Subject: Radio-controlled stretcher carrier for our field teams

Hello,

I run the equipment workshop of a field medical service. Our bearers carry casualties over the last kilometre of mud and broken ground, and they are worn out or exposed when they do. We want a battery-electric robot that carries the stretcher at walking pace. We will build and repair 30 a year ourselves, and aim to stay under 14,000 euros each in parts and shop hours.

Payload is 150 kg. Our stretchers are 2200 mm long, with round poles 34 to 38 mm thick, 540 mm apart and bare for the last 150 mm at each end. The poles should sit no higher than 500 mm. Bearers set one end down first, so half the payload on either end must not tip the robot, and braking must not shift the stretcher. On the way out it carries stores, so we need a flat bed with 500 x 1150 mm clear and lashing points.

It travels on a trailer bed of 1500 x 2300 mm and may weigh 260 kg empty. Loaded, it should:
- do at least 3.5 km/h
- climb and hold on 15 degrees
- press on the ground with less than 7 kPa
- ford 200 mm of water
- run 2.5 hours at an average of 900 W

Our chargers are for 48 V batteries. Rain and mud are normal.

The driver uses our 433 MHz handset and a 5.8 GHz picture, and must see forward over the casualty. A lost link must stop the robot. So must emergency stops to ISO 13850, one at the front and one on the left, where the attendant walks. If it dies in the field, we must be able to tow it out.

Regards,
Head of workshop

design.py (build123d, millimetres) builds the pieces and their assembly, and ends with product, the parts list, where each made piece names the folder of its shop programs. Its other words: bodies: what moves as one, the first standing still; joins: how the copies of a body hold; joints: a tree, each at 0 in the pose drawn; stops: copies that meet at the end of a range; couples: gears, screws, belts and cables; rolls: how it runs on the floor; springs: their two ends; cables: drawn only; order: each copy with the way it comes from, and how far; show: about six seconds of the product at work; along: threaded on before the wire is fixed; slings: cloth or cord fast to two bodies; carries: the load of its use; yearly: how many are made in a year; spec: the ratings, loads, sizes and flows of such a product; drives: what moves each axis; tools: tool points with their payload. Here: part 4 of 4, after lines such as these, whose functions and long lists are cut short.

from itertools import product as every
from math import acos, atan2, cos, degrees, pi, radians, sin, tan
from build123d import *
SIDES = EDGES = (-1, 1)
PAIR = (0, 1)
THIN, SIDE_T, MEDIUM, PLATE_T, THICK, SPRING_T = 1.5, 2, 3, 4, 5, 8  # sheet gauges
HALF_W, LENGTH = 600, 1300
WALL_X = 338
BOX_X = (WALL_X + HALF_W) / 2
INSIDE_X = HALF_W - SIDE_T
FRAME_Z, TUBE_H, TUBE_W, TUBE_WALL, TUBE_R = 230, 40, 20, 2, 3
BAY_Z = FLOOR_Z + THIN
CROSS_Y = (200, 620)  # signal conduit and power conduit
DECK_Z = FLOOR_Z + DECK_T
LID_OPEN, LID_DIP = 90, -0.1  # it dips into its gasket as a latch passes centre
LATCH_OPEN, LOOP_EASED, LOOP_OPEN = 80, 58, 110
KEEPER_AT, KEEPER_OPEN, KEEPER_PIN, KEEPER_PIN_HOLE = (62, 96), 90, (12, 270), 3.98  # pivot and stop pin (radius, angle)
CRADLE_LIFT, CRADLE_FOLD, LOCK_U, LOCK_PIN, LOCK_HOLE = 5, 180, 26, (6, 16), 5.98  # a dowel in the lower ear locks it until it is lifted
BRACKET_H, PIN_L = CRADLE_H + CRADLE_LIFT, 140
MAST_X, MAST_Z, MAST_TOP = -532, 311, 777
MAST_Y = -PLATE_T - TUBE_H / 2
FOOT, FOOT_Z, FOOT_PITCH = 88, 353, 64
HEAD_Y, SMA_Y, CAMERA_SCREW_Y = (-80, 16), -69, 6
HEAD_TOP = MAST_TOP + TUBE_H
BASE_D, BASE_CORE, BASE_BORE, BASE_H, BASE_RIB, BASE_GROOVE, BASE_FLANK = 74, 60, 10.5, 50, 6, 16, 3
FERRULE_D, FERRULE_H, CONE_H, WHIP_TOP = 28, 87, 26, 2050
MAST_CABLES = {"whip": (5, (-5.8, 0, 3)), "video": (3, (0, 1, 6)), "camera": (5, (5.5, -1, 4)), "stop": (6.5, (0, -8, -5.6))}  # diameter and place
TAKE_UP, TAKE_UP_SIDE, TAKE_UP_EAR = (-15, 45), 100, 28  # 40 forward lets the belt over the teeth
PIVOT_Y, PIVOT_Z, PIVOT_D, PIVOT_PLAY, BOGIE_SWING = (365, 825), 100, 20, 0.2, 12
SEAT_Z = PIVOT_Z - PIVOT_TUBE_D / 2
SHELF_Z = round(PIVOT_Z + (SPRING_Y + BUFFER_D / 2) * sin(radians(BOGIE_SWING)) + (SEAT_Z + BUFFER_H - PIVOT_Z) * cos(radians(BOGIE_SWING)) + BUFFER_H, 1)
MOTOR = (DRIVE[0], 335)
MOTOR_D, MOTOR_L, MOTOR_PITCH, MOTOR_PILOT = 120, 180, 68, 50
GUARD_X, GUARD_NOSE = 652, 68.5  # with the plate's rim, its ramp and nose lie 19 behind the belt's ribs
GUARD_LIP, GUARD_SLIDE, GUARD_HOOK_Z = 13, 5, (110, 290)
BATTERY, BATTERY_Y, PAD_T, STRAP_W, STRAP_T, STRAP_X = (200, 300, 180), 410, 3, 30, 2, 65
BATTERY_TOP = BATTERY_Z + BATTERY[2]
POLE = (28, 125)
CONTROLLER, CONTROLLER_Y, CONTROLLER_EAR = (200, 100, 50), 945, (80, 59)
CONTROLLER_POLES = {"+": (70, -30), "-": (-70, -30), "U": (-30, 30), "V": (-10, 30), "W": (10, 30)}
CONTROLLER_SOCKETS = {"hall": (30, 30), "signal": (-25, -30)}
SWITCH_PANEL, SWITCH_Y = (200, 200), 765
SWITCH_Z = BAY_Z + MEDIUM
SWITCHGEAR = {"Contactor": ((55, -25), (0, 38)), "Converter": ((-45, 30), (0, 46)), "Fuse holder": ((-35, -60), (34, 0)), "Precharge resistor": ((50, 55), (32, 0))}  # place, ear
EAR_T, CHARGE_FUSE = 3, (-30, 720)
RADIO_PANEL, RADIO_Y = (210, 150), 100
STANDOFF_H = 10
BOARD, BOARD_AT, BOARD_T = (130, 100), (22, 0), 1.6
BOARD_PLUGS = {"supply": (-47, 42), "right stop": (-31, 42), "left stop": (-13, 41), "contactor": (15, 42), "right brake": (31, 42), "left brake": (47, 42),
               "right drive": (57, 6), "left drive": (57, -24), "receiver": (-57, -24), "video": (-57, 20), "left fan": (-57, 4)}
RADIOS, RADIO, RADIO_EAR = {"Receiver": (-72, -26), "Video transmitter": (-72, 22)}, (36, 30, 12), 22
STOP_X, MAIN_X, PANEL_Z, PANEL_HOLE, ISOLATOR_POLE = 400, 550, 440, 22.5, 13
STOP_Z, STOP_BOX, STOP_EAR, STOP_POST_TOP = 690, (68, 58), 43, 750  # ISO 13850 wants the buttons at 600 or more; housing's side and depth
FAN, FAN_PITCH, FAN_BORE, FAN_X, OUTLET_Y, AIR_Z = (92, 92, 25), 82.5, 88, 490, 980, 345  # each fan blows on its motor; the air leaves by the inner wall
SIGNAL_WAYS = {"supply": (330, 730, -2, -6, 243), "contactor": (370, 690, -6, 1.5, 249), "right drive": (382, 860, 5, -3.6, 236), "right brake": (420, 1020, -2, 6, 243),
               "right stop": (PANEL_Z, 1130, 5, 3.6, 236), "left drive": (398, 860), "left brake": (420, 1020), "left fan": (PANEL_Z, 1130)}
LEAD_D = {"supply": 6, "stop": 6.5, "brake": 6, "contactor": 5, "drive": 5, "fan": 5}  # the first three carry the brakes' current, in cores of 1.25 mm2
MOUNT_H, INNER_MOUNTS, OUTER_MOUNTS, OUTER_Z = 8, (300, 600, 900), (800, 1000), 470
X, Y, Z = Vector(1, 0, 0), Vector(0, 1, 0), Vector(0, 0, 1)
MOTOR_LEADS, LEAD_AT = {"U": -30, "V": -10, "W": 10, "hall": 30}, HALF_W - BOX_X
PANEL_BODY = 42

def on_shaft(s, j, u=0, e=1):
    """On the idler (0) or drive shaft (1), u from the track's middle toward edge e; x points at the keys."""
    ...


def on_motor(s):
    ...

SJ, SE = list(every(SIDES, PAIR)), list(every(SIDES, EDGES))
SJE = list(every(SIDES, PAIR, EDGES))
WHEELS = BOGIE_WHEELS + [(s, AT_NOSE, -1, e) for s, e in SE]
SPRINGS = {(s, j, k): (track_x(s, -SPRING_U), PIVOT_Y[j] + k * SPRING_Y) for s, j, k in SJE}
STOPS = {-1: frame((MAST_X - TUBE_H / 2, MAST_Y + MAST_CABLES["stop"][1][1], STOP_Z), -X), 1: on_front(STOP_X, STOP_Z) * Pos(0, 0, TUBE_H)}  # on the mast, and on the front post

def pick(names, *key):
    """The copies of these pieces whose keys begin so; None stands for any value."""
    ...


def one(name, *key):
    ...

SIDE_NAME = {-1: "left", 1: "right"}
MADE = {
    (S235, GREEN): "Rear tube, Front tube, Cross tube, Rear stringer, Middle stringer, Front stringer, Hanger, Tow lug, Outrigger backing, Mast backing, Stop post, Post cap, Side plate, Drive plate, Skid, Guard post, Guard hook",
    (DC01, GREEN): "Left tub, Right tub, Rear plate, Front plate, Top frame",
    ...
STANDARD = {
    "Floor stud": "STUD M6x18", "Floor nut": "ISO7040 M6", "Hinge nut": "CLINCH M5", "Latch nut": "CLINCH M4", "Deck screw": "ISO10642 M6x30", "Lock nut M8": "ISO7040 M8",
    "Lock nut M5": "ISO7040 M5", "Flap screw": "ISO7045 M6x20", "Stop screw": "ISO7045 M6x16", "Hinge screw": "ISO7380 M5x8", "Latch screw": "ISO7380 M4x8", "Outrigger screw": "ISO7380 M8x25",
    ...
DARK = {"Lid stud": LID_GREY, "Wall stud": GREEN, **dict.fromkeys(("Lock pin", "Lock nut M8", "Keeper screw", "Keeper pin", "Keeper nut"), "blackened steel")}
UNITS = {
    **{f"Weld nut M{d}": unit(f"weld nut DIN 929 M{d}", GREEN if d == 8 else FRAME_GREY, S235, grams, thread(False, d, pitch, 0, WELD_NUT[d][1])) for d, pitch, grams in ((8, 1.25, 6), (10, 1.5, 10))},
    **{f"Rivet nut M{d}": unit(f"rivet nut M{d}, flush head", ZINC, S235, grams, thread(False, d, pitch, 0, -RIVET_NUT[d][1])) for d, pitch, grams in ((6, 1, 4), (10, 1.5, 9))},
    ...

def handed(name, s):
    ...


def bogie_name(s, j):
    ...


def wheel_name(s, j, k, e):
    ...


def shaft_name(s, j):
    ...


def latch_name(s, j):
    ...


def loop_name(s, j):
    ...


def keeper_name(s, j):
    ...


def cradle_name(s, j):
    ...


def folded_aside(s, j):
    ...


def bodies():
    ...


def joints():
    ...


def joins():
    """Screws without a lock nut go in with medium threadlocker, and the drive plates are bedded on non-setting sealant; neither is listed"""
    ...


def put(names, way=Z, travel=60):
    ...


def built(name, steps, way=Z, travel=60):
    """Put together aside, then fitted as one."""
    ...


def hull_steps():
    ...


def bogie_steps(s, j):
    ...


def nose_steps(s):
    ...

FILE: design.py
def shaft_steps(s, j):
    steps = [put(pick(("Idler shaft", "Drive shaft")[j], s)), put(pick("Hub key", s, j), on_shaft(s, j).x_axis.direction, 20)]
    for e in EDGES:
        out, across = s * e * X, on_shaft(s, j, 0, e).y_axis.direction
        steps += built(f"{shaft_name(s, j)} wheel {e + 2}", [put(pick("Wheel hub", s, j, e))] + [put(pick(name, s, j, e), out, 45) for name in ("Track wheel", "Hub washer", "Hub bolt")], out, 190)
        steps += [put(pick("Hub set screw", s, j, e), across, 15)]
        steps += built(f"{shaft_name(s, j)} nuts {e + 2}", [put(pick("Nut plate", s, j, e)), put(pick("Weld nut M10", "bearing", s, j, e), -out, 20)], out, 100)
        steps += [put(pick("Bearing housing, Bearing insert", s, j, e), out, 100), put(pick("Bearing set screw", s, j, e), -across, 10)]
    return steps


def rail_steps(s, e):
    steps = [put(pick("Rail", s, e)), put(pick("Weld nut M10", "rail", s, e), -s * e * X, 20), put(pick("Tension lug", s, e), s * e * X, 20)]
    return steps + ([put(pick("Spring shelf", s), s * X, 20), put(pick("Buffer", "shelf", s), -Z, 20)] if e < 0 else [])


def track_steps(s):
    side, steps = SIDE_NAME[s], rail_steps(s, -1)
    for j in PAIR:
        steps += built(bogie_name(s, j), bogie_steps(s, j), -Z, 120) + built(shaft_name(s, j), shaft_steps(s, j), s * X, 40)
    steps += built(f"{side} nose axle", nose_steps(s), -Z, 120)
    for e in EDGES:
        out = s * e * X
        if e > 0:  # the endless belt is worked on from the open side with the idler fully forward, its lugs in the tooth gaps
            steps += [{"put": pick("Track belt, Clip row", s), "in_place": "wound"}, *built(f"{side} outer rail", rail_steps(s, e), out, 70)]
        steps += [put(pick("Pilot collar", s, e), out, 15), put(pick("End bolt", "pivot", s, e) + pick("Nose bolt", s, e), out, 35)]
        steps += [put(pick("Take-up plate", s, e), out, 20), put(pick("Take-up bolt, Bearing bolt", s, None, e), out, 50)]
        steps += built(f"{side} tensioner {e + 2}", [put(pick("Tension screw", s, e)), put(pick("Tension nut", s, e), -Y, 70)], Y, 75)
    return steps


def drive_steps(s):
    out, side = s * X, SIDE_NAME[s]
    steps = built(f"{side} motor", [put(pick("Drive plate", s)), put(pick("Skid, Guard post, Guard hook", s), out, 20), put(pick("Gear motor, Motor shaft, Brake", s), -out, 60), put(pick("Bolt M8", "motor", s), out, 25),
                                    put(pick("Motor key", s), on_motor(s).x_axis.direction, 15), put(pick("Motor sprocket", s), out, 45),
                                    put(pick("Motor washer", s), out, 20), put(pick("Motor nut", s), out, 20)], out, 230)
    steps += [put(pick("Bolt M8", "plate", s) + pick("Rail bolt", "tie", s), out, 25), put(pick("Chain key", s), on_shaft(s, 1).x_axis.direction, 15)]
    steps += built(f"{side} chain wheel", [put(pick("Chain hub", s)), put(pick("Chain wheel", s), out, 30), put(pick("Bolt M8", "wheel", s), out, 25)], out, 45)
    steps += [put(pick("End washer", s), out, 10), put(pick("End bolt", "hub", s), out, 35), {"put": pick("Chain", s), "in_place": "wound"}]
    return steps + [{"put": handed("guard", s), "path": [list(-GUARD_SLIDE * Y), list(60 * out)]}, put(pick("Guard screw", s), out, 20)]


def order():
    steps = hull_steps() + [{"put": pick("Vent membrane"), "path": [[0, 0, -10], [0, -150, 0], [0, 0, 60]]}, {"put": pick("Fan"), "path": [[0, -150, 0], [0, 0, 220]]}]
    steps += [put(pick("Filter cover, Filter mat", "inlet"), Y, 20), put(pick("Fan screw"), Y, 55), put(pick("Fan nut"), -Y, 15)]
    for s in SIDES:
        steps += built(f"{SIDE_NAME[s]} track", track_steps(s), -Z, 260) + [put(pick("Rail shim", s), Z, 35)] + [put(pick("Rail bolt", s, e), s * e * X, 30) for e in EDGES] + drive_steps(s)
    steps += [put(pick(name), -Y, 30) for name in ("Flap", "Flap strip", "Flap screw")]
    steps += built("deck", [put(pick("Deck")), put(pick("Eye bolt"), Z, 40), put(pick("Eye washer"), -Z, 25), put(pick("Lock nut M8", "eye"), -Z, 25)], Z, 260)
    for s, j in SJ:
        end, blade = (2 * j - 1) * Y, [put(pick(("Rear outrigger", "Front outrigger")[j], s))] + [put(pick("Outrigger rib", s), -s * X, 20)] * j
        cradle = [put(pick("Cradle", s, j)), put(pick("Lock pin", s, j), -Z, 20), put(pick("Seat liner", s, j), end, 25), put(pick("Keeper screw", s, j), end, 40), put(pick("Keeper pin", s, j), -end, 25)]
        cradle += built(keeper_name(s, j), [put(pick("Keeper", s, j)), put(pick("Keeper peg", s, j), -end, 20)], -end, 25) + [put(pick(name, s, j), -end, 25) for name in ("Wave washer", "Keeper nut")]
        hung = [{"group": cradle_name(s, j), "steps": cradle}, {"put": ["@" + cradle_name(s, j)], "path": [list((CRADLE_LIFT - 0.5) * Z), list(65 * end)]}]
        steps += built(f"outrigger {s + j + 2}", [*blade, put(pick("Cradle bracket", s, j), end, 20), *hung, put(pick("Cradle pin", s, j), Z, PIN_L + 10),
                                                  put(pick("Lock nut M8", "cradle", s, j), -Z, 30)], end, 130)
        steps += [put(pick("Outrigger screw", s, j), -s * X, 70)]
    steps += [put(pick("Deck screw"), Z, 40), put(pick("Floor grommet"), Z, 20)]
    for s in SIDES:
        steps += [put(pick("Filter cover, Filter mat", "outlet", s), -s * X, 20), put(pick("Cover screw", s), -s * X, 20)]
    inside = pick("Post grommet") + pick("Panel nut", "socket")
    steps += [put(pick("Charge socket"), Y, 60), {"put": inside, "path": [[0, -140, 0], [0, 0, 80]]}]
    steps += [{"put": pick("Isolator"), "path": [[0, -170, 0], [0, 0, 90]]}, put(pick("Panel nut", "isolator"), Y, 50)]
    steps += [put(pick("Cable mount", wall, s), k * s * X, 20) for s in SIDES for wall, k in (("inner", 1), ("outer", -1))]
    steps += [put(pick(name), Z, 240) for name in ("Heat spreader", "Motor controller", "Charge fuse", "Fuse nut")]
    steps += built("switch panel", [put(pick("Switch panel")), put(pick("Panel stud"), -Z, 25), put(pick(", ".join(SWITCHGEAR)), Z, 25), put(pick("Lock nut M5"), Z, 20)], Z, 240)
    steps += built("radio panel", [put(pick("Radio panel")), put(pick("Standoff"), -Z, 20), put(pick("Control board, Receiver, Video transmitter"), Z, 20), put(pick("Board screw"), Z, 15)], Z, 240)
    steps += [put(pick(name), Z, 240) for name in ("Battery tray", "Battery pad", "Battery")]
    for s, k in SE:
        steps += built(f"strap {s + (k + 5) // 2}", [put(pick("Battery strap", s, k)), put(pick("Strap pad", s, k), -Z, 20)], Z, 240)
    steps += [put(pick("Floor nut"), Z, 25), put(pick("Lid gasket"), Z, 20)]
    for s in SIDES:
        out = s * X
        steps += [put(pick("Lid stay", s), -out, 15), put(pick("Stay washer", "wall", s), -out, 15), put(pick("Stay nut", "wall", s), -out, 15)]
        lid = [put(handed("lid", s)), put(pick("Lid stud", s), Z, 20)]
        for e, fitting in ((-1, "Wall leaf, Lid leaf"), (1, "Latch catch")):
            lid += [put(pick("Lip stud", s, e), -e * out, 15), put(pick(fitting, s), e * out, 20), put(pick("Lip nut", s, e), e * out, 15)]
        steps += built(f"{SIDE_NAME[s]} lid", lid, Z, 120)
        held_up = dict.fromkeys(handed("lid", s) + pick("Lid stud, Lip stud, Lip nut, Wall leaf, Lid leaf, Latch catch", s), list(130 * Z))  # the stay's upper end goes up with it
        steps += [{"put": pick(name, "lid", s), "path": [list(-15 * Z), list(-60 * out), list(60 * Z)], "aside": held_up} for name in ("Stay washer", "Stay nut")]
        latches = {"put": pick("Latch base, Latch lever, Latch grip, Latch loop", s), "path": [list(4 * Z), list(25 * out)]}
        steps += [put(pick("Hinge screw", s), -out, 15), latches, put(pick("Latch screw", s), out, 15)]
    camera = built("camera", [put(pick("Camera holder")), put(pick("Camera"), -Y, 40), put(pick("Lens nut"), Y, 15)], Y, 30)
    steps += built("mast", [put(pick("Mast")), put(pick("Rivet nut M6", "stop", -1), -X, 25), put(pick("Mast foot"), Y, 20), put(pick("Mast head"), Z, 20), {"put": pick("Head grommet"), "path": [[0, 0, 6], [0, -80, 0]]}, put(pick("Rivet nut M10"), Z, 25),
                            {"put": pick("Antenna jack"), "path": [[0, 0, -12], [0, -30, 0]]}, put(pick("Video antenna"), Z, 20), put(pick("Antenna base"), Z, 20),
                            put(pick("Whip antenna"), Z, 75), *camera, put(pick("Holder screw"), -Z, 15)], -Y)
    steps += [put(pick("Bolt M8", "mast"), -Y, 25), put(pick("Mast grommet"), Y, 15)]
    for s in SIDES:
        out = STOPS[s].z_axis.direction
        steps += built(f"{SIDE_NAME[s]} stop", [put(pick("Stop box", s)), put(pick("Stop shroud", s), out, 20), put(pick("Stop button", s), out, 60)], out)
        steps += [put(pick("Stop screw", s), out, 25)]
    return steps


def cable(d, colour, *points):
    """Straight runs through the points, joined by bends of a little over three diameters' radius."""
    path = [Vector(p) for p in points]
    ways = [(b - a).normalized() for a, b in zip(path, path[1:])]
    through = [(path[0], ways[0])]
    for p, a, b in zip(path[1:], ways, ways[1:]):
        lead = 3.2 * d * tan(radians(a.get_angle(b)) / 2)
        through += [(p - a * lead, a), (p + b * lead, b)] if lead > 1 else []
    return {"d": d, "finish": f"{colour} rubber", "through": [["hull", list(p), list(way)] for p, way in through + [(path[-1], ways[-1])]]}


def at(s, x, y, z):
    return s * BOX_X + x, y, z


def conduit(j, out, y, z, left, right):
    """From a height in the left box down through cross tube j, and up to a height in the right box."""
    y += CROSS_Y[j]
    return at(-1, -out, y, left), at(-1, -out, y, z), at(1, out, y, z), at(1, out, y, right)


def down_on(point, z):
    return (*point[:2], z), point


def plug(name, z):
    x, y = BOARD_PLUGS[name]
    return down_on(at(-1, BOARD_AT[0] + x, RADIO_Y + BOARD_AT[1] + y, BAY_Z + STANDOFF_H + BOARD_T), z)[::-1]


def terminal(s, name):
    (x, y), height = (CONTROLLER_POLES[name], 14) if name in CONTROLLER_POLES else (CONTROLLER_SOCKETS[name], 10)
    return at(s, x, CONTROLLER_Y + y, SWITCH_Z + CONTROLLER[2] + height)


def gear(name, x, y, z):
    return at(1, SWITCHGEAR[name][0][0] + x, SWITCH_Y + SWITCHGEAR[name][0][1] + y, SWITCH_Z + z)


def pole(s, sign, x=0, y=4):
    return at(s, sign * POLE[0] + x, BATTERY_Y + POLE[1] + y, BATTERY_TOP + 11)


def radio(name, x, z):
    return at(-1, RADIOS[name][0] + x, RADIO_Y + RADIOS[name][1], BAY_Z + STANDOFF_H + RADIO[2] + z)


def fan_lead(s):
    return s * (FAN_X - 10), LENGTH - THIN - FAN[2] + 8, AIR_Z + FAN[1] / 2


def cables():
    """The leads end in crimped lugs under rubber boots or in keyed plugs, which are not drawn"""
    lug, back, power = BATTERY_TOP + 11, LENGTH - PANEL_BODY - 10, CROSS_Y[1]
    plus_in, plus_out = gear("Contactor", 14, 0, 72), gear("Contactor", -14, 0, 72)
    # the packs in parallel, then isolator, contactor and controllers
    for sign, colour in ((1, "red"), (-1, "black")):
        yield cable(8, colour, pole(-1, sign), at(-1, sign * POLE[0], power - 50, lug), *conduit(1, -2.7, sign * 4.7, 243, lug, lug), at(1, sign * POLE[0], power - 50, lug), pole(1, sign))
    outer = INSIDE_X - MOUNT_H
    yield cable(8, "red", pole(1, 1, 4, 0), at(1, 60, 560, OUTER_Z), at(1, 60, 670, OUTER_Z), (outer, 745, OUTER_Z), (outer, 1110, OUTER_Z), (MAIN_X + ISOLATOR_POLE, 1200, PANEL_Z),
                (MAIN_X + ISOLATOR_POLE, back, PANEL_Z))
    yield cable(8, "red", (MAIN_X - ISOLATOR_POLE, back, PANEL_Z), (MAIN_X - ISOLATOR_POLE, 1190, PANEL_Z), *down_on(plus_in, PANEL_Z))
    yield cable(8, "red", *down_on(plus_out, 390)[::-1], *down_on(terminal(1, "+"), 390))
    yield cable(8, "red", *down_on(terminal(-1, "+"), 380)[::-1], *conduit(1, 5.4, 0, 236.5, 380, SWITCH_Z + 66), gear("Contactor", -14, -4, 66))
    for s in SIDES:
        yield cable(8, "black", pole(s, -1, -4, 0), at(s, -70, BATTERY_Y + POLE[1] + 15, lug + 3), *down_on(terminal(s, "-"), lug + 3))
        for name, colour in (("U", "yellow"), ("V", "green"), ("W", "blue"), ("hall", "black")):
            yield cable(5 if name == "hall" else 6, colour, *down_on(at(s, MOTOR_LEADS[name], MOTOR[0], MOTOR[1] + MOTOR_D / 2), 430)[::-1], *down_on(terminal(s, name), 430))
    # the charging socket, behind its own fuse
    fuse_in, fuse_out = [at(-1, CHARGE_FUSE[0] + k * 16, CHARGE_FUSE[1], BAY_Z + 32) for k in (1, -1)]
    yield cable(8, "red", pole(-1, 1, 4, 0), at(-1, 62, 565, OUTER_Z), at(-1, 62, 660, OUTER_Z), *down_on(fuse_in, OUTER_Z))
    for k, colour, end in ((-1, "red", ((-outer, 770, OUTER_Z - 2), (-outer, 745, 420), *down_on(fuse_out, 420))),
                           (1, "black", ((-outer, 770, OUTER_Z + 2), at(-1, -POLE[0] - 12, 690, 486), *down_on(pole(-1, -1, 0, 0), 486)))):
        x = -MAIN_X - k * 6
        yield cable(4, colour, (x, back, PANEL_Z), (x, 1200, PANEL_Z), (-outer, 1110, OUTER_Z + 2 * k), *end)
    # precharge, and the 12 V converter behind its fuse
    yield cable(3, "red", gear("Contactor", 14, 4, 68), gear("Contactor", 14, 30, 68), *down_on(gear("Precharge resistor", 18, 0, 22), SWITCH_Z + 68))
    yield cable(3, "red", gear("Contactor", -14, 4, 68), gear("Contactor", -14, 30, 68), *down_on(gear("Precharge resistor", -18, 0, 22), SWITCH_Z + 68))
    yield cable(3, "red", gear("Contactor", 14, -4, 62), gear("Contactor", 14, -48, 62), *down_on(gear("Fuse holder", 16, 0, 32), SWITCH_Z + 62))
    yield cable(3, "red", *down_on(gear("Fuse holder", -16, 0, 32), 325)[::-1], *down_on(gear("Converter", -4, -25, 32), 325))
    yield cable(3, "black", *down_on(gear("Converter", -28, 25, 32), SWITCH_Z + 59)[::-1], at(1, -70, CONTROLLER_Y - 33, SWITCH_Z + 59))
    # from the control board along the inner walls
    lane, post, reach = WALL_X + THIN + MOUNT_H, LENGTH + TUBE_H / 2, TUBE_H / 2 + STOP_BOX[1] + THIN - PANEL_BODY  # reach: from a tube's middle to the stop button on it
    for name, (z, y, *way) in SIGNAL_WAYS.items():
        s, kind = 1 if way else -1, name.split()[-1]
        end = {"supply": down_on(gear("Converter", -28, 0, 32), z), "contactor": down_on(gear("Contactor", 0, 17, 64), z), "drive": down_on(terminal(s, "signal"), z),
               "brake": down_on((s * (HALF_W - MOTOR_L - 20), MOTOR[0], MOTOR[1] + 48), z), "stop": ((STOP_X, 1200, z), (STOP_X, post, z), (STOP_X, post, STOP_Z), (STOP_X, post + reach, STOP_Z)),
               "fan": down_on(fan_lead(s), z)}[kind]
        start = (*plug(name, z - 10), *conduit(0, *way, z - 10, z)) if way else plug(name, z)
        yield cable(LEAD_D[kind], "grey", *start, (s * lane, 240, z), (s * lane, y, z), *end)
    d, (x, y, z) = MAST_CABLES["stop"]
    yield cable(d, "grey", *plug("left stop", FOOT_Z + z), (MAST_X + x, 30, FOOT_Z + z), (MAST_X + x, MAST_Y + y, FOOT_Z + z), (MAST_X + x, MAST_Y + y, STOP_Z), (MAST_X - reach, MAST_Y + y, STOP_Z))
    yield cable(5, "grey", *down_on(gear("Converter", -12, 0, 32), 408)[::-1], (lane, 860, 408), (lane, 1130, 408), (STOP_X, 1200, 420), *down_on(fan_lead(1), 420))
    for name, unit_, colours in (("receiver", "Receiver", ("red", "black", "white", "yellow")), ("video", "Video transmitter", ("red", "black"))):
        for n, colour in enumerate(colours):
            yield cable(1.6, colour, *[Vector(p) + 2.5 * (n - (len(colours) - 1) / 2) * Y for p in (*plug(name, 315), *down_on(radio(unit_, 12, 0), 315))])
    # up the mast
    feed = HEAD_TOP + BASE_H + FERRULE_H + CONE_H
    loop = ((MAST_X, -104, 789), (MAST_X + 62, -92, 842), (MAST_X + 90, -66, 886), (MAST_X + 34, -44, 932), (MAST_X + 4, MAST_Y - 5, feed))
    for name, start, top, end in (("whip", radio("Receiver", -10, 8), 789, loop),
                                  ("video", radio("Video transmitter", -10, 8), 796, ((MAST_X - 6, SMA_Y + 16, 796), (MAST_X, SMA_Y + 3, HEAD_TOP - TUBE_WALL - 6))),
                                  ("camera", radio("Video transmitter", 3, 0), 792, ((MAST_X + 5.5, HEAD_Y[1] - 16, 792),))):
        d, (x, y, z) = MAST_CABLES[name]
        yield cable(d, "black", *down_on(start, FOOT_Z + z)[::-1], (MAST_X + x, 30, FOOT_Z + z), (MAST_X + x, MAST_Y + y, FOOT_Z + z), (MAST_X + x, MAST_Y + y, top), *end)


product = {
    "name": "Tracked casualty evacuation robot",
    "yearly": 30,
    "pieces": {**{name: {"folder": name.lower().replace(" ", "_").replace("-", "_"), "material": material, "finish": finish} for (material, finish), names in MADE.items() for name in names.split(", ")},
               **{name: {"bought": what} for name, what in STANDARD.items()}, **UNITS,
               **{name: {"bought": STANDARD[name], "finish": finish} for name, finish in DARK.items()}},
    "bodies": bodies(),
    "joins": joins(),
    "joints": list(joints()),
    "stops": [{"joint": bogie_name(s, j), "at": k * BOGIE_SWING, "between": [one("Buffer", "seat", s, j, k), one("Buffer", "shelf", s, j, k)]} for s, j, k in SJE]
             + [{"joint": f"{SIDE_NAME[s]} take-up", "at": end, "between": [one("Take-up bolt", s, 0, 1, 2 * n), one("Rail", s, 1)]} for s in SIDES for n, end in enumerate(TAKE_UP)]
             + [{"joint": f"{cradle_name(s, j)}.slide", "at": end, "between": pick("Cradle, Cradle bracket", s, j)} for s, j in SJ for end in (0, CRADLE_LIFT)]
             + [{"joint": keeper_name(s, j), "at": end, "between": pick("Keeper, Keeper pin", s, j)} for s, j in SJ for end in (0, KEEPER_OPEN)],
    "slings": [[one("Lid stay", s), "hull", f"{SIDE_NAME[s]} lid"] for s in SIDES],
    "couples": [{"follows": f"{SIDE_NAME[s]} motor", "drive": shaft_name(s, 1), "between": pick("Motor sprocket, Chain wheel", s), "belt": one("Chain", s)} for s in SIDES]
               + [{"follows": shaft_name(s, 0), "drive": shaft_name(s, 1), "between": pick("Track wheel", s, None, e), "belt": one("Clip row", s, e)} for s, e in SE]
               + [{"follows": wheel_name(s, j, k, e), "drive": shaft_name(s, 1), "between": [one("Road wheel", s, j, k, e), one("Track wheel", s, 1, e)], "belt": one("Track belt", s)} for s, j, k, e in WHEELS],
    "springs": [{"copy": one("Bogie spring", *key), "from": ["hull", [*xy, SHELF_Z]], "to": [bogie_name(*key[:2]), [*xy, SEAT_Z]]} for key, xy in SPRINGS.items()],
    "rolls": {"along": [0, 1, 0], "wheels": [[shaft_name(1, 0), one("Track wheel", 1, 0)]], "driven_by": shaft_name(1, 0)},
    # 2.89 N m x 10 x 27/14 x 0.9 = 50 N m at 156 rpm; the brake holds 96 N m
    "drives": [{"joint": shaft_name(s, 1), "by": pick("Gear motor, Motor shaft", s), "rated": 50, "peak": 95, "speed": 933, "brake": True} for s in SIDES],
    "tools": [{"on": "Deck-1", "at": [0, LENGTH / 2, DECK_Z], "payload_kg": 150}],
    "carries": [{"on": ["Deck-1"], "newtons": 1500}, {"on": pick("Cradle"), "newtons": 1500}],
    # Rails
    #   48 V, 100 A peak: two packs in parallel (60 A fuse each), isolator, contactor with precharge resistor, both motor controllers; 16 mm2 of 130 A, through the front cross tube.
    #   12 V, 10 A: the converter, behind a 10 A fuse; it feeds the right fan, and through the rear cross tube the control board, the left fan, the video transmitter and the camera.
    #   12 V safe, 4 A: through one contact of each stop button, then the board's relay, to the contactor's coil and both brakes. The buttons' other contacts, or the watchdog, drop the relay.
    #   The leads from the converter to the board, to both stop buttons and to both brakes have cores of 1.25 mm2 (AWG 16).
    #   5 V, 0.2 A: the board's regulator, for its microcontroller and the receiver.
    # Loads
    #   Each motor: its controller, by three 6 mm2 phases (50 A peak); its Hall sensors and thermistor by the Hall lead.
    #   Each controller: the board's drive plug (throttle, reverse, regenerative braking, and back: speed pulses, pack voltage, current, motor temperature).
    #   Each brake (1.7 A) and the contactor's coil (0.7 A): a MOSFET of the board, by a two-core lead. Each fan (0.7 A): a two-core lead; it runs while the isolator is on.
    #   Each stop button: a four-core lead to the board, where the two are in series on both channels, and the microcontroller reads each channel.
    #   Receiver: whip antenna, by coax up the mast. Video transmitter: camera lead and coax up the mast. Charging socket: 2.5 mm2 to the left pack, through a 25 A fuse.
    "cables": list(cables()),
    "order": order(),
    "show": [{"move": {shaft_name(s, 1): 720 for s in SIDES} | {bogie_name(s, j): (2 * j - 1) * 7 for s, j in SJ}, "seconds": 1.5},
             {"move": {shaft_name(-1, 1): 1080} | {bogie_name(s, j): (1 - 2 * j) * 7 for s, j in SJ}, "seconds": 0.9},
             {"move": {shaft_name(-1, 1): 360, shaft_name(1, 1): 0} | {bogie_name(s, j): 0 for s, j in SJ}, "seconds": 1.5},
             {"move": {f"{SIDE_NAME[s]} lid": LID_DIP for s in SIDES}, "seconds": 0.1},
             {"move": {latch_name(s, j): LATCH_OPEN for s, j in SJ} | {loop_name(s, j): LOOP_EASED for s, j in SJ} | {keeper_name(s, j): KEEPER_OPEN for s, j in SJ}, "seconds": 0.6},
             {"move": {loop_name(s, j): LOOP_OPEN for s, j in SJ} | {f"{cradle_name(s, 0)}.slide": CRADLE_LIFT for s in SIDES}, "seconds": 0.3},
             {"move": {f"{SIDE_NAME[s]} lid": LID_OPEN for s in SIDES} | {f"{cradle_name(s, 0)}.turn": folded_aside(s, 0) for s in SIDES}, "seconds": 1.2}],
    "spec": {"grams": 200000, "size": [2 * GUARD_X + 8, None, WHIP_TOP], "volts": 48, "watts": 900, "run_hours": 2.5},
}
